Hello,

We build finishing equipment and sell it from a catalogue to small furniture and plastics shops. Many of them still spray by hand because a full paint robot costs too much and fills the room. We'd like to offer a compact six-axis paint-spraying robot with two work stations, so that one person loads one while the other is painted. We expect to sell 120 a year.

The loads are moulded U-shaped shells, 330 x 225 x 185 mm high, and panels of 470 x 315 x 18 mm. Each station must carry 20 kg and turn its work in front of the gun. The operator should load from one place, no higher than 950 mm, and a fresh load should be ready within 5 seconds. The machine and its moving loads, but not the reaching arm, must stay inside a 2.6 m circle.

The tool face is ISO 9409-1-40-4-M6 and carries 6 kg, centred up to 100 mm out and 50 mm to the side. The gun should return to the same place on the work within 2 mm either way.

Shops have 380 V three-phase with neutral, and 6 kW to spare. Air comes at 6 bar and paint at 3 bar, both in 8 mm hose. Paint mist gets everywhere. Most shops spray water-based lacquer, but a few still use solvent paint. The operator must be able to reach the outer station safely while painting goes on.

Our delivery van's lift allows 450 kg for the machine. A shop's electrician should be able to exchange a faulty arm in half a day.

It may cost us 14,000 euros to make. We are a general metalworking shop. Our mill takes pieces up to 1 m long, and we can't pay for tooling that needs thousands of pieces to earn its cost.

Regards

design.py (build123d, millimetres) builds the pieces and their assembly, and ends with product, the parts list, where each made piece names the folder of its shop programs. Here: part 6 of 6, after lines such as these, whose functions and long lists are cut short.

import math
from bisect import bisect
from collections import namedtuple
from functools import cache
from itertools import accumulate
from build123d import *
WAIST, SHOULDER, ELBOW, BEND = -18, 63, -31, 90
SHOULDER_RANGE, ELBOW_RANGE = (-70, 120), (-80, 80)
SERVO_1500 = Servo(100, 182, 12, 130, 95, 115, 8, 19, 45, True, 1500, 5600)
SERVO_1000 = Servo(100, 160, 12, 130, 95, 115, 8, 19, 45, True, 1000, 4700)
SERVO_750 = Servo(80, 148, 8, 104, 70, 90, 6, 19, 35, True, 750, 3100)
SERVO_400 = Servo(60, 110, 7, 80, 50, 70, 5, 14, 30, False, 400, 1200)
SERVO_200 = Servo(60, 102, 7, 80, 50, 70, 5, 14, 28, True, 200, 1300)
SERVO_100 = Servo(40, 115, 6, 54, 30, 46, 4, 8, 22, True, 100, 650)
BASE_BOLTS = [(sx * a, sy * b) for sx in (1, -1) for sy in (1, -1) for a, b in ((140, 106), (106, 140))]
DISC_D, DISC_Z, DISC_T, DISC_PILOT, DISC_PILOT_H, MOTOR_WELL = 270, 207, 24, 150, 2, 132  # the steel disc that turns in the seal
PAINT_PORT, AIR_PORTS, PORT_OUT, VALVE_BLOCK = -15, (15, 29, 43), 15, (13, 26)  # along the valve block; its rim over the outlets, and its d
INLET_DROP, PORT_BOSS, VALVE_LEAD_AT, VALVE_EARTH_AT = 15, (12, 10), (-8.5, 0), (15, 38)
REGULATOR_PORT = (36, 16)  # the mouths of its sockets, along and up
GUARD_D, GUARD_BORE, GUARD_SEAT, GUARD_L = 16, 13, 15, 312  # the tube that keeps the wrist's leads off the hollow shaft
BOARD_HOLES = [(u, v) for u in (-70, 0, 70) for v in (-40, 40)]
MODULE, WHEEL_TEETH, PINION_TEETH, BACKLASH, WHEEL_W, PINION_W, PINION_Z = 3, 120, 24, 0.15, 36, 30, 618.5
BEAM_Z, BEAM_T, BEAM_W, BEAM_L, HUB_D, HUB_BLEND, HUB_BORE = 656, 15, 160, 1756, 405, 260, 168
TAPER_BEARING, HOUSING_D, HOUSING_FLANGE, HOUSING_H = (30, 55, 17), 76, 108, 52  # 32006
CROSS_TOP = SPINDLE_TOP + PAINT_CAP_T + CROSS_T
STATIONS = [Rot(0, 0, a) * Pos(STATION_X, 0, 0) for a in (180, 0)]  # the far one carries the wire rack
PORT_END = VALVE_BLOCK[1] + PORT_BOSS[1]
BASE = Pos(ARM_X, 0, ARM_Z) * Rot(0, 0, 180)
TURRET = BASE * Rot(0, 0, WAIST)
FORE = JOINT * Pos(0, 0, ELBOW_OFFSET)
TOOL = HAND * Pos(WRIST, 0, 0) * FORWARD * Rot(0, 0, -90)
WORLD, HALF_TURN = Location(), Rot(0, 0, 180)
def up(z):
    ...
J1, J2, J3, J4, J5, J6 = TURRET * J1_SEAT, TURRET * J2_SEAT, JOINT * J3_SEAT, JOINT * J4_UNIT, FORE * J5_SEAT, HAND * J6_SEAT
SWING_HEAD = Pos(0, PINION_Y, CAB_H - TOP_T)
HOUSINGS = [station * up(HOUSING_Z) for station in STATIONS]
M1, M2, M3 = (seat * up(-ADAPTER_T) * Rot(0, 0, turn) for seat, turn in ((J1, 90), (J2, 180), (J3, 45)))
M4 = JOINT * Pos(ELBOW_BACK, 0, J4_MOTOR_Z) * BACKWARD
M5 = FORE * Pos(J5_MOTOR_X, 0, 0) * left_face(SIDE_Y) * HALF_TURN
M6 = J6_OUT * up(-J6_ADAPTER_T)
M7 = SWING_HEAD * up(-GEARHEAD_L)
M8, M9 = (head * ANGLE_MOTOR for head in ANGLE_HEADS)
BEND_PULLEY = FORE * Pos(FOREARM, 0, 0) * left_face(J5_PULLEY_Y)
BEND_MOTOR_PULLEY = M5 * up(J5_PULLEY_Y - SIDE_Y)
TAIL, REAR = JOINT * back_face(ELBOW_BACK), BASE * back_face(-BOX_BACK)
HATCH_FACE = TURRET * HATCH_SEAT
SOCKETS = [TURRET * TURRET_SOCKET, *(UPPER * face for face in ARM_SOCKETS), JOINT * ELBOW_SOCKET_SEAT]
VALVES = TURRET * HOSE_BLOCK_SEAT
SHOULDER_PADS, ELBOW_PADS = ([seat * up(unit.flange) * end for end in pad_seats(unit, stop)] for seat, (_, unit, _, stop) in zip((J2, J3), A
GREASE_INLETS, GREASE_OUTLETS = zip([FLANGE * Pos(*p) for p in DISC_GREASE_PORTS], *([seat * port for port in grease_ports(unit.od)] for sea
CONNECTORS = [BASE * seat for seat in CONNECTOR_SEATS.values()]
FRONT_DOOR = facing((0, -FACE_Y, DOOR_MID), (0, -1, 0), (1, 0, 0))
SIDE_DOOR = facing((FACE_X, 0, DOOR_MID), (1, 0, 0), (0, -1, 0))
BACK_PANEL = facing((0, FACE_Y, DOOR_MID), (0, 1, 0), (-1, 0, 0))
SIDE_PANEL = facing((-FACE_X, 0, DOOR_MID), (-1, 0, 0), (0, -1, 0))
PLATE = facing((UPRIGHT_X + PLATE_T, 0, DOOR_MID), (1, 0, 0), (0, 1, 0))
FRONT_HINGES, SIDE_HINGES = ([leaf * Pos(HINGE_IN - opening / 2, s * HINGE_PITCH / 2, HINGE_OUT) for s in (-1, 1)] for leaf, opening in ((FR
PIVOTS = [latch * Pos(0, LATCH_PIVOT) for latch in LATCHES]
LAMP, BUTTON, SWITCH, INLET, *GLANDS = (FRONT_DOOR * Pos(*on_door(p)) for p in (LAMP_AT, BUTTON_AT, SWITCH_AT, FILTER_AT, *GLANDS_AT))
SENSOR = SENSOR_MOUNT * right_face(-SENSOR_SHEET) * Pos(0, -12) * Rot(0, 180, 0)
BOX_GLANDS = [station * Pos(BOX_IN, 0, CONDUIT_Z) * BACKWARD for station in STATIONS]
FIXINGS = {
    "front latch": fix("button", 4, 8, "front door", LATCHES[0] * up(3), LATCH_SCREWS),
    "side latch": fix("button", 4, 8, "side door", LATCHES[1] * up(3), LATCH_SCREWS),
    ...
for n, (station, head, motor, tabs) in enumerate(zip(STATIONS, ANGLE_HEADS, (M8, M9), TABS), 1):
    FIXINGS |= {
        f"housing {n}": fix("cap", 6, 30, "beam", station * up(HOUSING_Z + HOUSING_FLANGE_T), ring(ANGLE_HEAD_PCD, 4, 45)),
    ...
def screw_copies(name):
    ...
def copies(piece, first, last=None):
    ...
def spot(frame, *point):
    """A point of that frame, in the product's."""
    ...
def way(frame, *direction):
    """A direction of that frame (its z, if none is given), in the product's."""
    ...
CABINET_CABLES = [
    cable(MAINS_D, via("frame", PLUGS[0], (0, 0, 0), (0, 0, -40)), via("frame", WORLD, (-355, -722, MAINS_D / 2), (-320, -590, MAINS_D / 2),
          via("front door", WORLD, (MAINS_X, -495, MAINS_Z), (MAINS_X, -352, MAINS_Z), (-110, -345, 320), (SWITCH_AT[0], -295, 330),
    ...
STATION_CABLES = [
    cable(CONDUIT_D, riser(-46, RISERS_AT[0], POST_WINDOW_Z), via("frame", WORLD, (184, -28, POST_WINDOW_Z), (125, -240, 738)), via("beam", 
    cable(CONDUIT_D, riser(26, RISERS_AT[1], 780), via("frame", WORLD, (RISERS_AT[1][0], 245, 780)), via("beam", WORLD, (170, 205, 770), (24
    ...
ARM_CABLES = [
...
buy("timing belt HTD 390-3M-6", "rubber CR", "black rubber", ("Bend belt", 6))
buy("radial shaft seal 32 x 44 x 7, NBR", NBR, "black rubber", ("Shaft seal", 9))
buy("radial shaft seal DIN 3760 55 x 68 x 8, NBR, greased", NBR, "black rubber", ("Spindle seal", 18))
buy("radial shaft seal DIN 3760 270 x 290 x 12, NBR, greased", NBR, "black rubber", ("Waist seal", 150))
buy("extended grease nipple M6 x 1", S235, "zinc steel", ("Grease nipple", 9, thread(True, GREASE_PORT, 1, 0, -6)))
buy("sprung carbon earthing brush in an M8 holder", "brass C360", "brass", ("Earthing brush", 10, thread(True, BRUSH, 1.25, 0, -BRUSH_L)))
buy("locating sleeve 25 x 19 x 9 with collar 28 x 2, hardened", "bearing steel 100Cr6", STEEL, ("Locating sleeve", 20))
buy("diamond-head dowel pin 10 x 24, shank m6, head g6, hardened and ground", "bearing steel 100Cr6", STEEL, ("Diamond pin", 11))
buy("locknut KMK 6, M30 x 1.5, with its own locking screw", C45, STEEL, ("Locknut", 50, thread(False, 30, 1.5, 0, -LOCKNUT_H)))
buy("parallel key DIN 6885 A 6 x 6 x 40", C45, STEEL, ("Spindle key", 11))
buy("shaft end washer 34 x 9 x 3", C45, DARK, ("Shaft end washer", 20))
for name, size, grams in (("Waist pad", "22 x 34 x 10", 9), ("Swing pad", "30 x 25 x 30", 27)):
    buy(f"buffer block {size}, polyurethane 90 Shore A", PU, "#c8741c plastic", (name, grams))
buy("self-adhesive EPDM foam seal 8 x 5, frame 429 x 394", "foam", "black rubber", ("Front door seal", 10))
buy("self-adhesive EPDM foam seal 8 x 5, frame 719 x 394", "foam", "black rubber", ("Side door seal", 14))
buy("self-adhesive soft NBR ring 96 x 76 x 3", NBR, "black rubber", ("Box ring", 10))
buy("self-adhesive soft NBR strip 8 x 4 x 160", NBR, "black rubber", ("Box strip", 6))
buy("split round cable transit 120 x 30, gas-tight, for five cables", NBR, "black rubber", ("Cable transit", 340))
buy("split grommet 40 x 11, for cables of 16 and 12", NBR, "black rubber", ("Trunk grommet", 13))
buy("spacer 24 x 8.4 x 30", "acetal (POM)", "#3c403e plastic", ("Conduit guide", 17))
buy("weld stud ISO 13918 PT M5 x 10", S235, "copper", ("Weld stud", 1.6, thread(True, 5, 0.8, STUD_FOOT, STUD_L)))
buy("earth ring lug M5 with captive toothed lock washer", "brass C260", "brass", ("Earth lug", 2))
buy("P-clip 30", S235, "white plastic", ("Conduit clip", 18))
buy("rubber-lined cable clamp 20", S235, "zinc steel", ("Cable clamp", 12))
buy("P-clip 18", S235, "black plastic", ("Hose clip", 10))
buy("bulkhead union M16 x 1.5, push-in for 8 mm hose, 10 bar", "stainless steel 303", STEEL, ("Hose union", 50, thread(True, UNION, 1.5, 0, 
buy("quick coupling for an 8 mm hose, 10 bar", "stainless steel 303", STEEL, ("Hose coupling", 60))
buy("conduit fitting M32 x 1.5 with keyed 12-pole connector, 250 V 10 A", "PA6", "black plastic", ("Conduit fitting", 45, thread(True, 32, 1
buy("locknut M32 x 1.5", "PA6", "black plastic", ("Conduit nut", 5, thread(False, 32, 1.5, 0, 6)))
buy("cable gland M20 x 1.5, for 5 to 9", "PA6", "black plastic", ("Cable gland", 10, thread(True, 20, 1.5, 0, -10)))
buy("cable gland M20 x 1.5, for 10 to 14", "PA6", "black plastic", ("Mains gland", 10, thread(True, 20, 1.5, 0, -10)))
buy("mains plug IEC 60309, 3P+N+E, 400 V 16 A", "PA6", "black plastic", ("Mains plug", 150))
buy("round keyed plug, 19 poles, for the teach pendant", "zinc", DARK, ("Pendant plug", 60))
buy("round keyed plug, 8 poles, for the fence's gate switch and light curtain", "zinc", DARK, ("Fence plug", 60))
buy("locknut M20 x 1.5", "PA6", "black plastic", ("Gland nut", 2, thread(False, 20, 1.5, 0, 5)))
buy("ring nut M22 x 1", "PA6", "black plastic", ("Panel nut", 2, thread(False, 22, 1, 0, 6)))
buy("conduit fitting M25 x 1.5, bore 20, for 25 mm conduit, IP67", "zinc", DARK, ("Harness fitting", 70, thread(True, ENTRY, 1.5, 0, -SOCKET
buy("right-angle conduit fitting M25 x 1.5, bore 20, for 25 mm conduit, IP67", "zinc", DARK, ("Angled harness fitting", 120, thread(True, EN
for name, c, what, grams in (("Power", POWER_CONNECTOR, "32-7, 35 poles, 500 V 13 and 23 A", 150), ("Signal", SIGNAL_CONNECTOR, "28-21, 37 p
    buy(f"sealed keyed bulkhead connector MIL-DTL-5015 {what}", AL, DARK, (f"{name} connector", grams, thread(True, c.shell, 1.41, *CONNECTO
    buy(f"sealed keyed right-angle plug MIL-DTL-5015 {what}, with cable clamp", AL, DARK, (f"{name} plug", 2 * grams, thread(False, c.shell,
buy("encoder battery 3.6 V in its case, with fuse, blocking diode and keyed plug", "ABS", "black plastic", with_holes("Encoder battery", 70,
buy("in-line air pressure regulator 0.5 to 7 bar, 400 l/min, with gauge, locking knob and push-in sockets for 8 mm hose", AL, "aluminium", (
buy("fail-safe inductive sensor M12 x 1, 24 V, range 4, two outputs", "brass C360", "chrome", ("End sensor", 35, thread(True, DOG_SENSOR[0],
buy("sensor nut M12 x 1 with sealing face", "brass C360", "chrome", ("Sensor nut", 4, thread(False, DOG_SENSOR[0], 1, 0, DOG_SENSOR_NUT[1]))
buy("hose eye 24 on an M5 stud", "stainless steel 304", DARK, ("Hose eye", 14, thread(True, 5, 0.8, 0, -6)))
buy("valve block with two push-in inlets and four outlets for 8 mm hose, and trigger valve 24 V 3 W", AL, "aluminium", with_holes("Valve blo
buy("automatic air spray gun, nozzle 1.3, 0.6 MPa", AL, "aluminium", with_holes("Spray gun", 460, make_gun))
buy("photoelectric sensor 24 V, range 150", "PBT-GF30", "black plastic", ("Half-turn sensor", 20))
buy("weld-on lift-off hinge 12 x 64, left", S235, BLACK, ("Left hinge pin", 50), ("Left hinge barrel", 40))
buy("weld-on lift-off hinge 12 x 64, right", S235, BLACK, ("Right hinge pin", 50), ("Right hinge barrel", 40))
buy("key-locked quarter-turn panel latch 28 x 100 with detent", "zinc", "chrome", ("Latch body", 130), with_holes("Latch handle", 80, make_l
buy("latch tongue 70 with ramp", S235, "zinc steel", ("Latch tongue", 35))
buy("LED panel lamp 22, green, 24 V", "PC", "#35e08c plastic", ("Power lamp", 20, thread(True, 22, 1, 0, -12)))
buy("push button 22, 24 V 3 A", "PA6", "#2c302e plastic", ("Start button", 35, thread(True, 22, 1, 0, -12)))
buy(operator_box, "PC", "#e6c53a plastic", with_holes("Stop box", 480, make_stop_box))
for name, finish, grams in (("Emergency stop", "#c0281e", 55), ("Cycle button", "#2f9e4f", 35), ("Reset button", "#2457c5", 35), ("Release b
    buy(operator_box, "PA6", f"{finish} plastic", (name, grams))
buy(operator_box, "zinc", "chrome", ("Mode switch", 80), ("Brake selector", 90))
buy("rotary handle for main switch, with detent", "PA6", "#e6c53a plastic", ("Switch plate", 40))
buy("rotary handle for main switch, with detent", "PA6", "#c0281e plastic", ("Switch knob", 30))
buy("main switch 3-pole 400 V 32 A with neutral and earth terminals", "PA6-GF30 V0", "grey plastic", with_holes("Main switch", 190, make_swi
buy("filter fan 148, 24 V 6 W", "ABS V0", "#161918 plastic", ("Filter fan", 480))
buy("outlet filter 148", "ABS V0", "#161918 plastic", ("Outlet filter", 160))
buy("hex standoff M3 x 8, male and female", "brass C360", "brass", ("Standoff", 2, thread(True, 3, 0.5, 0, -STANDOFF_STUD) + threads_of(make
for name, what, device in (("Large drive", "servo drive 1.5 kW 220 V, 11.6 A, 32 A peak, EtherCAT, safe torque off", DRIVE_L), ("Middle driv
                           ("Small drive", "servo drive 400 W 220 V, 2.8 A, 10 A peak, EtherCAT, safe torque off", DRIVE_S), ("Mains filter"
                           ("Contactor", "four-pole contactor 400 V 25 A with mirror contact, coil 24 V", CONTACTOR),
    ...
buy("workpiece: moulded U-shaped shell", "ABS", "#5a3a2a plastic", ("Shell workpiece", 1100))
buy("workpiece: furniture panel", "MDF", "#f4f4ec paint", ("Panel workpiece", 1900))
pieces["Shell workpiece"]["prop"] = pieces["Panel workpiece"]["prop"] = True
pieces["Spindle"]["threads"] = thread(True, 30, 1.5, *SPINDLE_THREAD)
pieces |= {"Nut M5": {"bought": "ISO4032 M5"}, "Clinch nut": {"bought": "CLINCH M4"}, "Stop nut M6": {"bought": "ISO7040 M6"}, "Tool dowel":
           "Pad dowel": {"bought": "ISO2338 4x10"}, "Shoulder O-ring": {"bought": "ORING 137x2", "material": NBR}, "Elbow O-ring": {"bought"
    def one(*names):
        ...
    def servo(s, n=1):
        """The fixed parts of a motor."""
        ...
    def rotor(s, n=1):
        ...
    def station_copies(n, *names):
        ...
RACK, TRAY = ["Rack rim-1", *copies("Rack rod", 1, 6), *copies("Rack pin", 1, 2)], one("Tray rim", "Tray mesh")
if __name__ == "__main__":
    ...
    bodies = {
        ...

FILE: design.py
        "front door": [*one("Front door", "Latch body", "Power lamp", "Start button", "Switch plate", "Main switch", "Filter fan"), *copies("Left hinge barrel", 1, 2),
                       *copies("Panel nut", 1, 2), *one("Mains gland", "Cable gland"), *copies("Gland nut", 1, 2), *copies("Weld stud", 1, 2), *copies("Nut M5", 1, 2), *copies("Clinch nut", 1, 6), "Cable clamp-1", "Earth lug-1"],
        "side door": ["Side door-1", "Latch body-2", *copies("Right hinge barrel", 1, 2), *copies("Clinch nut", 7, 8), "Weld stud-5", "Earth lug-4", "Nut M5-5"],
        "front latch": one("Latch handle", "Latch tongue"), "side latch": ["Latch handle-2", "Latch tongue-2"], "switch knob": one("Switch knob"),
        "beam": [*one("Beam", "Slewing outer ring", "Swing wheel"), "Swing block-3", *copies("Grease nipple", 4, 5), *copies("Conduit guide", 1, 4), *copies("Pillar", 1, 8), *copies("Box strip", 1, 4), *copies("Taper bearing cup", 1, 4),
                 *(c for n in (1, 2) for c in station_copies(n, "Conduit clip", "Motor plate", "Angle gearhead case", "Spindle housing", "Spindle seal", "Earthing brush", "End box", "Box ring", "Conduit fitting", "Conduit nut") + servo(SERVO_400, n))],
        "pinion": one("Pinion", "Planetary carrier", "Shaft end washer"), "swing rotor": ["Planetary sun-1", rotor(SERVO_1000, 2)],
        **{f"station {n}": [*station_copies(n, "Spindle", "Locknut", "Spindle key", "Angle gearhead output", "Paint cap", "Cross"), *copies("Taper bearing cone", 2 * n - 1, 2 * n),
                            *copies("Stop tab", 4 * n - 3, 4 * n), *copies("Stop nut M6", 4 * n - 3, 4 * n), *load]
           for n, load in ((1, RACK + one("Shell workpiece")), (2, TRAY + one("Panel workpiece")))},
        **{f"station rotor {n}": [f"Angle gearhead input-{n}", rotor(SERVO_400, n)] for n in (1, 2)},
        "turret": [*one("Turret", "Turret flange", "Hatch gasket", "Hatch cover", "Waist disc", "Stop lug", "Valve block", "Harness fitting", "Shoulder adapter", "Shoulder stop", "Shoulder cap", "Shoulder O-ring"),
                   *servo(SERVO_1000), *servo(SERVO_1500), *(c for name in ("Large reducer case", "Shaft seal", "Waist pad", "Shoulder pad", "Grease nipple") for c in copies(name, 1, 2)),
                   *copies("Dowel", 2, 4), *copies("Pad dowel", 1, 2), "Trunk grommet-1", "Earth lug-7"],
        "waist rotor": ["Large reducer input gear-1", rotor(SERVO_1000)], "shoulder rotor": ["Large reducer input gear-2", rotor(SERVO_1500)],
        "upper arm": ["Upper arm-1", "Large reducer output-2", "Small reducer output-1", "Harness fitting-2", "Earth lug-6", *one("Angled harness fitting", "Shoulder bolt ring", "Elbow bolt ring"),
                      *copies("Hose eye", 2, 3), *(c for name in ("Hub gasket", "Hub cover", "Air regulator") for c in copies(name, 1, 2))],
        "elbow": [*one("Elbow housing", "Elbow adapter", "Small reducer case", "Elbow cap", "Elbow O-ring", "Elbow gasket", "Elbow cover", "Roll motor plate", "Roll bearing outer ring", "Roll belt", "Roll unit case"),
                  *one("Elbow stop", "Roll bearing plate"), *copies("Elbow pad", 1, 2), *copies("Pad dowel", 3, 4), "Shaft seal-3", "Harness fitting-3", "Grease nipple-3", *servo(SERVO_750), *servo(SERVO_200)],
        "elbow rotor": ["Small reducer input gear-1", rotor(SERVO_750)],
        "roll input": one("Hollow shaft", "Roll bearing inner ring", "Roll pulley", "Roll wave generator"), "roll rotor": ["Roll motor pulley-1", rotor(SERVO_200)],
        "forearm": [*one("Forearm", "Forearm hub", "Guard tube", "Roll flexspline", "Bend motor plate", "Bend belt", "Bend unit case", "Bend bearing outer ring"), *servo(SERVO_100),
                    *(c for name in ("Forearm gasket", "Forearm cover") for c in copies(name, 1, 2)), "Hose eye-1"],
        "bend input": one("Bend pulley", "Bend wave generator"), "bend rotor": ["Bend pulley-2", rotor(SERVO_100)],
        "wrist": [*one("Wrist body", "Bend flexspline", "Trunnion", "Bend bearing inner ring", "Wrist adapter", "Flange unit case"), *servo(SERVO_100, 2)],
        "flange rotor": ["Flange wave generator-1", rotor(SERVO_100, 2)],
        "tool": [*one("Tool flange", "Flange flexspline", "Tool dowel", "Gun bracket", "Locating sleeve", "Spray gun"), "Earth lug-8"],
    }
    for name, fixing in FIXINGS.items():
        bodies[fixing.body] += screw_copies(name)

    def hinge(name, on, moves, frame, direction=(), limits=None, now=0, **more):
        return {"name": name, "type": "hinge", "on": on, "moves": moves, "at": spot(frame), "axis": way(frame, *direction)} | ({"range": [v - now for v in limits]} if limits else {}) | more

    def unit(follows, drive, ratio, *between):
        return {"follows": follows, "drive": drive, "ratio": ratio, "between": between, "unit": True}

    def drive(joint, s, n, rated, peak, speed):
        return {"joint": joint, "by": [servo(s, n)[0], rotor(s, n)], "rated": rated, "peak": peak, "speed": speed, "brake": s.brake}

    def put(names, frame=WORLD, direction=(), travel=60, **more):
        return {"put": [names] if isinstance(names, str) else names, "from": way(frame, *direction), "travel": travel} | more

    def first(*names):
        return {"put": list(names)}

    def along(names, frame, *moves):
        """Several straight moves, from its place outward."""
        return {"put": [names] if isinstance(names, str) else names, "path": [way(frame, *move) for move in moves]}

    def drive_in(*names):
        """A step for each set of screws, or for each screw where they don't stand the same way."""
        steps = []
        for name in names:
            fixing, placed = FIXINGS[name], screw_copies(name)
            sets = [([c], seat) for c, seat in zip(placed, fixing.seats)] if name in ("neck", "grease ways") else [(placed, fixing.seats[0])]
            steps += [put(group, seat, travel=fixing.length + 2) for group, seat in sets]
        return steps

    def group(name, *steps):
        return {"group": name, "steps": [s for step in steps for s in (step if isinstance(step, list) else [step])]}

    BACK, LEFT, RIGHT, AHEAD, BEHIND = (0, 0, -1), (0, 1, 0), (0, -1, 0), (1, 0, 0), (-1, 0, 0)

    def motor_steps(s, n, motor, screw_set):
        return [put([*servo(s, n), rotor(s, n)], motor, BACK, s.reach + 5), *drive_in(screw_set)]

    def station_steps(n):
        frame, (lower, upper) = STATIONS[n - 1], ([f"Taper bearing cup-{k}", f"Taper bearing cone-{k}"] for k in (2 * n - 1, 2 * n))
        return [
            group(f"spindle {n}", first(f"Spindle housing-{n}"), put(lower, direction=BACK), put(upper), put(f"Spindle seal-{n}"), put(f"Spindle-{n}", travel=150), put(f"Locknut-{n}", direction=BACK, travel=90),
                  put(f"Spindle key-{n}", frame, AHEAD, 20), put(f"Motor plate-{n}", direction=BACK, travel=90),
                  put(station_copies(n, "Angle gearhead case", "Angle gearhead output", "Angle gearhead input"), direction=BACK, travel=80), drive_in(f"housing {n}"),
                  motor_steps(SERVO_400, n, (M8, M9)[n - 1], f"station motor {n}"), put(copies("Pillar", 4 * n - 3, 4 * n), direction=BACK, travel=80), drive_in(f"pillar tops {n}")),
            put(copies("Box strip", 2 * n - 1, 2 * n)), put(f"@spindle {n}"), *drive_in(f"pillar feet {n}"), put(f"Earthing brush-{n}", direction=BACK, travel=30),
            group(f"box {n}", first(f"End box-{n}"), put(f"Box ring-{n}", direction=BACK, travel=20), put(f"Conduit fitting-{n}", BOX_GLANDS[n - 1], travel=20), put(f"Conduit nut-{n}", BOX_GLANDS[n - 1], BACK, 20)),
            put(f"@box {n}", travel=190), *drive_in(f"box left {n}", f"box right {n}"), put(f"Paint cap-{n}"),
            group(f"cross {n}", first(f"Cross-{n}"), put(copies("Stop tab", 4 * n - 3, 4 * n)), drive_in(f"tabs {n}"), put(copies("Stop nut M6", 4 * n - 3, 4 * n), direction=BACK, travel=12)),
            put(f"@cross {n}"), *drive_in(f"cross {n}")]

    def reducer(size, n=1):
        return [f"{size} reducer {part}-{n}" for part in ("case", "output")]

    def wave_unit(axis):
        return one(f"{axis} unit case", f"{axis} flexspline", f"{axis} wave generator")

    def stop_steps(name, pads, dowels):
        """The arc gets its dowels and pads aside."""
        return group(f"{name.lower()} stop", first(f"{name} stop-1"), *[put(part, pad, travel=10) for k, pad in enumerate(pads) for part in (f"Pad dowel-{dowels + k}", f"{name} pad-{k + 1}")])

    def slip_on(belt):
        return {"put": [belt], "in_place": "wound"}  # an endless belt, slipped over the flanges while its motor is slid in

    def hang(name, hinges):
        return put(f"@{name}", travel=40, turn={"at": spot(hinges[0]), "axis": way(hinges[0], 0, -1, 0), "angle": 100})

    order = [
        group("frame", first(*copies("Leg", 1, 4)), put(["End rail-1", "End rail-3"], direction=RIGHT), put(["End rail-2", "End rail-4"], direction=LEFT),
              put(["Side rail-1", "Side rail-3"], direction=BEHIND), put(["Side rail-2", "Side rail-4"], direction=AHEAD), put(copies("Cross rail", 1, 2)),
              put(copies("Upright", 1, 2), direction=BEHIND), put("Front rebate-1", FRONT_DOOR), put("Side rebate-1", SIDE_DOOR), put("Floor-1", direction=BACK, travel=90), put(copies("Foot", 1, 4), direction=BACK),
              put("Top plate-1"), put("Shroud-1"), put("Side panel-1", SIDE_PANEL),
              group("back panel", first("Back panel-1"), put(copies("Clinch nut", 9, 12), BACK_PANEL, BACK)), put("@back panel", BACK_PANEL),
              put(copies("Left hinge pin", 1, 2), FRONT_DOOR), put(copies("Right hinge pin", 1, 2), SIDE_DOOR),
              *[along(part, WORLD, (40, 0, 0), (0, -80, 0)) for part in ("Weld stud-3", "Earth lug-2", "Nut M5-3")],
              *[along(part, WORLD, (0, -40, 0), (80, 0, 0)) for part in ("Weld stud-4", "Earth lug-3", "Nut M5-4")]),
        first("@frame"), put("Cable transit-1", travel=100),
        group("electrics", first("Electrical plate-1"), put(copies("Standoff", 1, len(BOARD_HOLES)), PLATE, travel=10), put("Brake board-1", PLATE), drive_in("board", "earth"),
              put("Earth lug-5", PLATE, travel=15), put("Nut M5-6", PLATE, travel=15),
              put([*copies("Large drive", 1, 3), *copies("Small drive", 1, 5), *copies("Contactor", 1, 2),
                   *one("Middle drive", "Mains filter", "Safety relay", "Power supply", "Motion controller", "Terminal strip", "Circuit breakers", "Cabinet battery")], PLATE), drive_in("devices")),
        put(copies("Cable gland", 2, 4), BACK_PANEL), along(copies("Gland nut", 3, 5), WORLD, (0, -90, 0), (440, 0, 0)),
        *[along(parts, WORLD, (0, 0, -80), (200, 0, 0)) for parts in ("Braking resistor-1", screw_copies("resistor"))],
        put(copies("End sensor", 1, 2), travel=70), put(copies("Sensor nut", 1, 2), travel=10), along(copies("Sensor nut", 3, 4), WORLD, (0, 0, -70), (480, 0, 0)),
        group("post", first("Post-1"), put("Post flange-1", direction=BACK), drive_in("post")), put("@post", travel=80), put(one("Slewing inner ring", "Slewing outer ring"), travel=250), *drive_in("ring"),
        put(copies("Swing block", 1, 2), travel=80), *drive_in("swing stops"), put(copies("Swing pad", 1, 2), travel=80), put(copies("Hose clip", 1, 2)), *drive_in("hose clips"),
        along(one("Planetary case", "Planetary carrier", "Planetary sun"), WORLD, (0, 0, -130), (400, 0, 0)), *drive_in("gearhead"), put("Pinion-1"), put("Shaft end washer-1"), *drive_in("pinion"),
        # the pinion still turns freely and lies open while the wheel comes down into mesh and the backlash is set
        group("beam", first("Swing wheel-1"), put("Swing block-3", direction=BACK), drive_in("swing dog"), put("Beam-1"), drive_in("wheel")),
        put("@beam", travel=270), *drive_in("hub"), put(copies("Grease nipple", 4, 5), travel=25), put("Pinion hood-1", direction=LEFT, travel=110), *drive_in("hood"),
        along([*servo(SERVO_1000, 2), rotor(SERVO_1000, 2)], WORLD, (0, 0, -55), (400, 0, 0)), along(screw_copies("swing motor"), WORLD, (0, 0, -190), (400, 0, 0)),
        put("@electrics", PLATE, travel=520), *drive_in("plate"), put("Front door seal-1", FRONT_DOOR, travel=10), put("Side door seal-1", SIDE_DOOR, travel=10),
        group("front door", first("Front door-1"), put(copies("Clinch nut", 1, 6), FRONT_DOOR, BACK), put(copies("Left hinge barrel", 1, 2), FRONT_DOOR),
              *[put(parts, FRONT_DOOR, BACK) for parts in (copies("Weld stud", 1, 2), ["Cable clamp-1", "Earth lug-1"], copies("Nut M5", 1, 2))],
              put(one("Latch body", "Latch handle"), FRONT_DOOR, travel=70), drive_in("front latch"),
              put(one("Power lamp", "Start button", "Filter fan", "Mains gland", "Cable gland"), FRONT_DOOR), drive_in("inlet"),
              put([*copies("Panel nut", 1, 2), *copies("Gland nut", 1, 2), "Main switch-1"], FRONT_DOOR, BACK), put(one("Switch plate", "Switch knob"), FRONT_DOOR), drive_in("switch")),
        group("side door", first("Side door-1"), put(copies("Clinch nut", 7, 8), SIDE_DOOR, BACK), put(copies("Right hinge barrel", 1, 2), SIDE_DOOR), *[put(part, SIDE_DOOR, BACK) for part in ("Weld stud-5", "Earth lug-4", "Nut M5-5")],
              put(["Latch body-2", "Latch handle-2"], SIDE_DOOR, travel=70), drive_in("side latch")),
        hang("side door", SIDE_HINGES), *[along(part, WORLD, (-80, 0, 0), (0, -200, 0)) for part in ("Latch tongue-2", screw_copies("side tongue"))],
        hang("front door", FRONT_HINGES), along("Latch tongue-1", WORLD, (0, 60, 0), (-55, 0, 0), (0, 760, 0)), put(screw_copies("front tongue"), direction=LEFT, travel=820),
        put("Outlet filter-1", BACK_PANEL), *drive_in("outlet"),
        put([*copies("Conduit guide", 1, 4), *copies("Conduit clip", 1, 2)], travel=180), *drive_in("guides", "clips"),
        *station_steps(1), *station_steps(2),
        group("rack", first("Rack rim-1"), put(copies("Rack rod", 1, 6)), put(copies("Rack pin", 1, 2))), put("@rack"),
        group("tray", first("Tray rim-1"), put("Tray mesh-1")), put("@tray"),
        group("mount", first("Mounting plate-1"), put([*one("Dowel", "Diamond pin"), *copies("Hose union", 1, 2)]), put("Sensor bracket-1", direction=BACK), drive_in("sensor bracket"), put("Half-turn sensor-1", SENSOR), drive_in("sensor")),
        put("@mount", travel=90), *drive_in("mount"),
        group("arm",
              group("waist", first("Waist disc-1"), put("Shaft seal-1"), motor_steps(SERVO_1000, 1, M1, "J1 motor"),
                    put("Large reducer input gear-1", J1), drive_in("J1 gear"), put(reducer("Large"), J1), drive_in("J1 case"),
                    put(copies("Dowel", 2, 3), J1), put("Stop lug-1", J1), drive_in("lug"), put(copies("Waist pad", 1, 2), J1), drive_in("grease ways"), put(["Dowel-4", "Trunk grommet-1"])),
              first("Base-1"), along("Encoder battery-1", BASE, (0, 0, 30), (-130, 0, 0)), put(one("Power connector", "Signal connector"), CONNECTORS[0], travel=25),
              drive_in("battery", "connector 1", "connector 2"), put("Rear gasket-1", REAR), put("Rear cover-1", REAR), drive_in("rear cover"),
              put("@waist", travel=90), drive_in("J1 output"), put("Waist seal-1", travel=180),
              group("turret", first("Turret flange-1"), drive_in("spare"), put("Turret-1"), drive_in("turret")), put("@turret", travel=180), put(screw_copies("flange"), travel=330), drive_in("J1 grease"), put("Grease nipple-1", travel=30),
              put("Harness fitting-1", SOCKETS[0], travel=15), put("Valve block-1", VALVES, travel=15), drive_in("valves"), put("Earth lug-7", VALVES, travel=15), drive_in("turret earth"),
              group("shoulder drive", first("Shoulder adapter-1"), put("Shaft seal-2", J2, BACK), motor_steps(SERVO_1500, 1, M2, "J2 motor"), put("Large reducer input gear-2", J2), drive_in("J2 gear")),
              put("@shoulder drive", J2, travel=260), put(reducer("Large", 2), J2, travel=80), drive_in("J2 case"), stop_steps("Shoulder", SHOULDER_PADS, 1),
              put("@shoulder stop", J2), drive_in("J2 stop", "J2 grease"), put("Grease nipple-2", GREASE_INLETS[1], travel=20), put("Hatch gasket-1", HATCH_FACE), put("Hatch cover-1", HATCH_FACE), drive_in("hatch"),
              group("shoulder cap", first("Shoulder cap-1"), put("Shoulder O-ring-1", J2, travel=15)), put("@shoulder cap", J2, BACK), drive_in("shoulder cap"),
              group("upper arm", first("Upper arm-1"), put("Harness fitting-2", SOCKETS[1], travel=15), put("Angled harness fitting-1", SOCKETS[2], travel=15),
                    put(copies("Hose eye", 2, 3), J2, travel=12), put(copies("Air regulator", 1, 2), J2), drive_in("regulators"), put("Earth lug-6", J2, travel=90), drive_in("upper arm earth")),
              put("@upper arm", J2), put("Shoulder bolt ring-1", J2, travel=90), drive_in("J2 output"),
              group("elbow", first("Elbow housing-1"), put("Harness fitting-3", SOCKETS[3], travel=15),
                    group("elbow drive", first("Elbow adapter-1"), put("Shaft seal-3", J3, BACK), motor_steps(SERVO_750, 1, M3, "J3 motor"), put("Small reducer input gear-1", J3), drive_in("J3 gear")),
                    put("@elbow drive", J3, travel=230), put(reducer("Small"), J3, travel=80), drive_in("J3 case"), stop_steps("Elbow", ELBOW_PADS, 3),
                    put("@elbow stop", J3), drive_in("J3 stop", "J3 grease"), put("Grease nipple-3", GREASE_INLETS[2], travel=20),
                    group("elbow cap", first("Elbow cap-1"), put("Elbow O-ring-1", J3, travel=15)), put("@elbow cap", J3, BACK), drive_in("elbow cap"),
                    put(wave_unit("Roll"), J4), drive_in("J4 case"),
                    group("roll shaft", first("Roll bearing plate-1"), put(one("Roll bearing outer ring", "Roll bearing inner ring"), J4), put("Hollow shaft-1", J4), put("Roll pulley-1", TAIL), drive_in("J4 pulley")),
                    put("@roll shaft", TAIL, travel=260), drive_in("J4 plate"),
                    group("roll drive", first("Roll motor plate-1"), motor_steps(SERVO_200, 1, M4, "J4 motor"), put("Roll motor pulley-1", TAIL), drive_in("J4 motor pulley")),
                    put("@roll drive", TAIL, travel=130), drive_in("J4 slide"), slip_on("Roll belt-1"), put("Elbow gasket-1", TAIL), put("Elbow cover-1", TAIL), drive_in("elbow cover"),
                    group("forearm hub", first("Forearm hub-1"), put("Guard tube-1", J4, BACK, 15)), put("@forearm hub", J4, travel=GUARD_L), drive_in("J4 output")),
              put("@elbow", J3, BACK), put("Elbow bolt ring-1", J3, travel=90), drive_in("J3 output"), put(copies("Hub gasket", 1, 2), J2), put(copies("Hub cover", 1, 2), J2), drive_in("hub covers"),
              group("forearm", first("Forearm-1"), put("Wrist body-1", FORE, AHEAD, 110), put(wave_unit("Bend"), J5, BACK), drive_in("J5 case", "J5 output"),
                    group("trunnion", first("Trunnion-1"), put(one("Bend bearing outer ring", "Bend bearing inner ring"), J5, BACK)), put("@trunnion", J5), drive_in("trunnion"),
                    group("bend drive", first("Bend motor plate-1"), motor_steps(SERVO_100, 1, M5, "J5 motor")), put("@bend drive", M5, travel=130), drive_in("J5 plate"),
                    put(copies("Bend pulley", 1, 2), M5),
                    *[along(screw_copies(name), pulley, (-30, 0, 0), (0, 0, 50)) for name, pulley in (("J5 pulley", BEND_PULLEY), ("J5 motor pulley", BEND_MOTOR_PULLEY))], slip_on("Bend belt-1"),
                    group("flange drive", first("Wrist adapter-1"), motor_steps(SERVO_100, 2, M6, "J6 motor")), put("@flange drive", J6, travel=130),
                    put(wave_unit("Flange"), J6), drive_in("J6 case", "J6 generator"),
                    group("tool flange", first("Tool flange-1"), put("Tool dowel-1", J6, travel=15)), put("@tool flange", J6), drive_in("J6 output"),
                    put("Forearm gasket-1", FORE, LEFT), put("Forearm cover-1", FORE, LEFT), drive_in("left cover"),
                    put("Forearm gasket-2", FORE, RIGHT), put("Forearm cover-2", FORE, RIGHT), drive_in("right cover"), put("Hose eye-1", FORE, travel=12)),
              put("@forearm", J4), drive_in("neck"), group("gun bracket", first("Gun bracket-1"), put("Locating sleeve-1", J6, travel=15)), put("@gun bracket", J6), drive_in("bracket"),
              put("Spray gun-1", TOOL, RIGHT), drive_in("gun"), put("Earth lug-8", TOOL, RIGHT), drive_in("tool earth")),
        put("@arm"), *[along(bolt, BASE, (0, 0, 40), (x, y, 0)) for bolt, (x, y) in zip(screw_copies("base"), BASE_BOLTS)],
        put(one("Power plug", "Signal plug"), CONNECTORS[0], travel=25),
        group("stand", first("Stand foot-1"), put("Stand post-1"), put("Stand head-1"),
              put(one("Stop box", "Emergency stop", "Cycle button", "Reset button", "Mode switch", "Brake selector", "Release button")), drive_in("stop box")),
        put("@stand"), put([*one("Mains plug", "Pendant plug", "Fence plug"), *copies("Hose coupling", 1, 2)]), put("Shell workpiece-1", STATIONS[0], AHEAD, 30), put("Panel workpiece-1"),
    ]

    welds = [  # MIG fillets; the studs are shot on, and the racks' wires resistance-welded at their crossings
        *[(f"Leg-{k}", other) for k in range(1, 5) for other in (f"Foot-{k}", "Top plate-1")],
        *[(f"End rail-{k + level}", f"Leg-{leg}") for level in (0, 2) for k, legs in ((1, (3, 4)), (2, (1, 2))) for leg in legs],
        *[(f"Side rail-{k + level}", f"Leg-{leg}") for level in (0, 2) for k, legs in ((1, (2, 3)), (2, (1, 4))) for leg in legs],
        *[(f"Cross rail-{k}", f"Side rail-{side}") for k in (1, 2) for side in (3, 4)], *[(f"Upright-{k}", f"Side rail-{level}") for k in (1, 2) for level in (1, 3)],
        *[("Floor-1", f"{rail} rail-{k}") for rail in ("End", "Side") for k in (1, 2)], *[("Side panel-1", f"Side rail-{k}") for k in (1, 3)], *[("Back panel-1", f"End rail-{k}") for k in (2, 4)],
        *[(piece, f"Leg-{k}") for piece, legs in (("Side panel-1", (2, 3)), ("Back panel-1", (1, 2)), ("Front rebate-1", (3, 4)), ("Side rebate-1", (1, 4))) for k in legs],
        *[("Front rebate-1", f"End rail-{k}") for k in (1, 3)], *[("Side rebate-1", f"Side rail-{k}") for k in (2, 4)], ("Shroud-1", "Top plate-1"),
        ("Stand post-1", "Stand foot-1"), ("Stand post-1", "Stand head-1"),
        ("Weld stud-1", "Front door-1"), ("Weld stud-2", "Front door-1"), ("Weld stud-3", "Leg-3"), ("Weld stud-4", "Leg-1"), ("Weld stud-5", "Side door-1"),
        *[pair for k in (1, 2) for pair in ((f"Left hinge pin-{k}", "Leg-3"), (f"Right hinge pin-{k}", "Leg-1"), (f"Left hinge barrel-{k}", "Front door-1"), (f"Right hinge barrel-{k}", "Side door-1"))],
        *[(f"Rack rod-{k}", "Rack rim-1") for k in range(1, 7)], *[(f"Rack pin-{k}", "Rack rod-2") for k in (1, 2)], ("Tray mesh-1", "Tray rim-1")]
    presses = [("Shaft seal-1", "Waist disc-1"), ("Shaft seal-2", "Shoulder adapter-1"), ("Shaft seal-3", "Elbow adapter-1"), ("Waist seal-1", "Base-1"),
               ("Tool dowel-1", "Tool flange-1"), ("Locating sleeve-1", "Gun bracket-1"), ("Guard tube-1", "Forearm hub-1"), ("Roll bearing outer ring-1", "Roll bearing plate-1"), ("Bend bearing inner ring-1", "Trunnion-1"),
               ("Cable transit-1", "Top plate-1"), ("Trunk grommet-1", "Waist disc-1"), *[(f"Spindle seal-{n}", f"Spindle housing-{n}") for n in (1, 2)],
               *[(pin, "Mounting plate-1") for pin in one("Dowel", "Diamond pin")], *[(dowel, "Waist disc-1") for dowel in copies("Dowel", 2, 4)],
               *[(f"Pad dowel-{before + k}", part) for name, before in (("Shoulder", 0), ("Elbow", 2)) for k in (1, 2) for part in (f"{name} stop-1", f"{name} pad-{k}")],
               *[(f"Taper bearing cup-{k}", f"Spindle housing-{(k + 1) // 2}") for k in range(1, 5)],
               *[(nut, sheet) for sheet, span in (("Front door-1", (1, 6)), ("Side door-1", (7, 8)), ("Back panel-1", (9, 12))) for nut in copies("Clinch nut", *span)]]
    pads = [*[(f"{leaf} door seal-1", f"{leaf} rebate-1") for leaf in ("Front", "Side")],
            *[(f"Box strip-{k}", "Beam-1") for k in range(1, 5)], *[(f"Box ring-{n}", f"End box-{n}") for n in (1, 2)],
            *[pair for k in (1, 2) for pair in ((f"Waist pad-{k}", "Stop lug-1"), (f"Swing pad-{k}", f"Swing block-{k}"))]]
    resting = [("Rack rim-1", "Cross-1"), ("Tray rim-1", "Cross-2"), ("Panel workpiece-1", "Tray mesh-1"), *[("Shell workpiece-1", f"Rack rod-{k}") for k in (2, 3, 4)]]

    product = {
        "name": "Six-axis spray-painting arm on a two-station swing pedestal",
        "yearly": 120,
        "pieces": pieces,
        "bodies": bodies,
        "joins": [[*pair, kind] for kind, pairs in (("weld", welds), ("press", presses), ("rests", resting), ("glue", pads)) for pair in pairs],
        "joints": [
            hinge("waist", "frame", "turret", TURRET * up(DISC_Z - 20), limits=(-165, 165), now=WAIST),
            hinge("shoulder", "turret", "upper arm", J2 * up(20), BACK, SHOULDER_RANGE, SHOULDER),
            hinge("elbow", "upper arm", "elbow", J3 * up(20), BACK, ELBOW_RANGE, ELBOW),
            hinge("roll", "elbow", "forearm", J4 * up(20), limits=(-170, 170)),
            hinge("bend", "forearm", "wrist", J5 * up(20), BACK, (-120, 120), BEND),
            hinge("flange", "wrist", "tool", J6 * up(20), limits=(-360, 360)),
            hinge("swing", "frame", "beam", up(BEAM_Z - 20), limits=(0, 180)),
            *[hinge(f"station {n}", "beam", f"station {n}", HOUSINGS[n - 1] * up(HOUSING_H / 2)) for n in (1, 2)],
            hinge("waist rotor", "turret", "waist rotor", M1), hinge("shoulder rotor", "turret", "shoulder rotor", M2), hinge("elbow rotor", "elbow", "elbow rotor", M3),
            hinge("roll input", "elbow", "roll input", J4), hinge("roll rotor", "elbow", "roll rotor", M4, BACK),
            hinge("bend input", "forearm", "bend input", J5, BACK), hinge("bend rotor", "forearm", "bend rotor", M5), hinge("flange rotor", "wrist", "flange rotor", M6),
            hinge("pinion", "frame", "pinion", SWING_HEAD), hinge("swing rotor", "frame", "swing rotor", M7),
            *[hinge(f"station rotor {n}", "beam", f"station rotor {n}", motor) for n, motor in ((1, M8), (2, M9))],
            *[joint for k, (leaf, hinges) in enumerate((("front", FRONT_HINGES), ("side", SIDE_HINGES)), 1) for joint in (
                hinge(f"{leaf} door", "frame", f"{leaf} door", hinges[0], RIGHT, (0, 120), after={f"{leaf} latch": 90}, holds_by="hand", lifts_off=True),
                hinge(f"{leaf} latch", f"{leaf} door", f"{leaf} latch", PIVOTS[k - 1], limits=(0, 90), holds_by=[f"Latch body-{k}", f"Latch handle-{k}"]))],
            hinge("main switch", "front door", "switch knob", SWITCH, limits=(0, 90), holds_by=one("Switch plate", "Switch knob")),
        ],
        "bends": [[f"{leaf} door seal-1", f"{leaf} door-1"] for leaf in ("Front", "Side")],

        "couples": [
            unit("waist rotor", "waist", 121, "Large reducer input gear-1", "Large reducer output-1"),
            unit("shoulder rotor", "shoulder", -121, "Large reducer input gear-2", "Large reducer output-2"),
            unit("elbow rotor", "elbow", 121, "Small reducer input gear-1", "Small reducer output-1"),
            unit("roll input", "roll", -80, "Roll wave generator-1", "Roll flexspline-1"),
            {"follows": "roll rotor", "drive": "roll input", "between": one("Roll motor pulley", "Roll pulley"), "belt": "Roll belt-1"},
            unit("bend input", "bend", -80, "Bend wave generator-1", "Bend flexspline-1"),
            {"follows": "bend rotor", "drive": "bend input", "between": ["Bend pulley-2", "Bend pulley-1"], "belt": "Bend belt-1"},
            unit("flange rotor", "flange", -50, "Flange wave generator-1", "Flange flexspline-1"),
            {"follows": "pinion", "drive": "swing", "ratio": -WHEEL_TEETH / PINION_TEETH, "between": one("Pinion", "Swing wheel")},
            unit("swing rotor", "pinion", 40, "Planetary sun-1", "Planetary carrier-1"),
            *[unit(f"station rotor {n}", f"station {n}", 50, f"Angle gearhead input-{n}", f"Angle gearhead output-{n}") for n in (1, 2)],
        ],
        "drives": [drive("waist", SERVO_1000, 1, 300, 860, 145), drive("shoulder", SERVO_1500, 1, 400, 1029, 145), drive("elbow", SERVO_750, 1, 170, 600, 145),
                   drive("roll", SERVO_200, 1, 30, 74, 220), drive("bend", SERVO_100, 1, 18, 51, 220), drive("flange", SERVO_100, 2, 10, 30, 360),
                   drive("swing", SERVO_1000, 2, 400, 1100, 90), *[drive(f"station {n}", SERVO_400, n, 40, 90, 360) for n in (1, 2)]],
        "tools": [{"on": "Tool flange-1", "at": spot(TOOL), "payload_kg": 6}, *[{"on": f"Cross-{n}", "at": spot(STATIONS[n - 1], 0, 0, CROSS_TOP), "payload_kg": 20} for n in (1, 2)]],
        # Supply rails
        #   380 V 3~ 16 A in 5 x 2.5 mm2: mains plug, main switch, filter, contactors K1 and K2 in series, and a C16 breaker in each phase
        #   220 V from each breaker and neutral in 3 x 2.5 mm2: shoulder 1500 W, 7 A; waist, roll, bend and flange 1400 W, 6 A; elbow, stations and swing 1800 W, 8 A, since elbow and swing take turns
        #   220 V by a lead of its own from the filter's load side, ahead of the contactors, to the C4 breaker: the power supply, which is live whenever the main switch is on
        #   24 V 10 A from the power supply: controller, the drives' logic, safety relay, fan, lamp, sensors; the brake board's J1 by the fourth poles of K1 and K2
        #   3.6 V for the absolute encoders: from the battery in the base for the arm's; from the one in the cabinet, by the terminal strip, for the swing's and both stations'
        #   earth: from the filter to the plate's stud and the frame's, by a wire to each door, and by a core of each motor lead to the link that carries that motor;
        #   the upper arm has a lug of its own and the gun a wire from the valve block; the work by the bare faces of rack and cross, the spindle, and the brush in the beam
        # Motors (each with its encoder on its drive's feedback input, and its brake on an output of the brake board)
        #   shoulder 1500 W and waist 1000 W: large drives 1 and 2; elbow 750 W: middle drive; roll 200 W, bend and flange 100 W: small drives 1 to 3;
        #   all by the terminal strip and two trunks up the post to the plugs outside the base: 18 phases, 12 brake and 2 valve cores and earth in one, 36 encoder cores in the other;
        #   from the sockets on the harness has no joint: it loops round the pedestal, parts in the turret, and crosses shoulder and elbow in conduits;
        #   the wrist's four leads go on through the guard tube, the flange motor's also through the trunnion
        #   swing 1000 W: large drive 3, by two leads of its own, and its brake by a third from the terminal strip
        #   stations 400 W, without brakes: small drives 4 and 5, by the two conduits on the beam
        # Safety relay, with two inputs of their own for each of: emergency stop, mode key, pendant's stop, enabling switch, gate, light curtain and both end sensors;
        #   and one each for the reset button and the contactors' mirror contacts; the pendant's data go on from its terminals to the controller
        #   output 1, K1 and K2: on while both stops are out, and either the key is at automatic and the gate shut, or the key is at teach and the enabling switch held,
        #   where the controller keeps to 250 mm/s; when it drops, all nine drives lose their supply, the brakes fall in and the gun shuts
        #   outputs 2 to 4, safe torque off of the swing and of each station: the broken curtain stops the swing and the station that the end sensors show to be outside,
        #   and the arm sprays on at the other; with the beam at neither end it drops output 1
        #   reset and cycle start are on the operator's stand, outside the guard; the start button on the door only wakes the controller and starts no motion
        # Brake release with the drives dead: 24 V from the power supply goes by the terminal strip and the held release button to the brake board's J4, which its relay lays on the coils while K1 and K2 are open,
        #   and the brake key returns one chosen coil from the terminal strip through the button's second contact to 0 V, so a key left turned frees no brake; shoulder and elbow are propped first
        #   two three-pole 16 A relays on the board, fed by that same relay, first short the windings of shoulder and elbow, and only their third poles, in series, pass the 24 V on to the coils
        # Half-turn sensor and lamp: the controller; trigger valve: output 8 of the brake board, by the trunk; fan: the power supply
        # Air at 6 bar and paint at 3 bar never enter the cabinet or the base: two hoses from the floor up the post to the unions, two from there to the valve block,
        #   and four on to the gun; atomising and fan air each pass a regulator, set to 3 and 2.5 bar; a line stands for a cable of several cores
        "cables": [*CABINET_CABLES, *STATION_CABLES, *ARM_CABLES, *HOSES, GUN_EARTH_WIRE],
        "order": order,
        "mounted": copies("Foot", 1, 4), "stands": False,  # on four M16 floor anchors, which belong to the site and are left out
        "show": [
            {"move": {"waist": 18, "shoulder": -12, "elbow": 22, "bend": -20}, "seconds": 1},
            {"move": {"waist": 36, "shoulder": -2, "elbow": 6, "roll": 25, "bend": -15, "flange": 90, "station 1": 90}, "seconds": 1},
            {"move": {"waist": 2, "roll": -25, "flange": -90, "station 1": 180}, "seconds": 1},
            {"move": {"waist": 18, "shoulder": -45, "elbow": 35, "roll": 0, "bend": -50, "flange": 0}, "seconds": 1},
            {"move": {"swing": 180}, "seconds": 3},
            {"move": {"waist": 30, "shoulder": -8, "elbow": 22, "bend": -45, "station 2": 90}, "seconds": 1},
            {"move": {"waist": 6, "station 2": 180}, "seconds": 1},
        ],
        "spec": {"grams": 360000, "volts": 380, "watts": 6000, "mates": [["Tool flange-1", "PCD 40"]],
                 "flows": [{"of": medium, "bar": bar, "in": spot(VALVES, INLET_DROP, ports[0], PORT_END - 2), "out": spot(VALVES, 0, v, PORT_END - 2), "bore": 4}
                           for medium, bar, ports in (("air", 6, AIR_PORTS), ("paint", 3, [PAINT_PORT])) for v in ports]
                 + [{"of": "air", "bar": bar, "in": spot(regulator, 2 - REGULATOR_PORT[0], 0, REGULATOR_PORT[1]), "out": spot(regulator, REGULATOR_PORT[0] - 2, 0, REGULATOR_PORT[1]), "bore": 4}
                    for regulator, bar in zip(REGULATED.values(), (3, 2.5))]},
    }
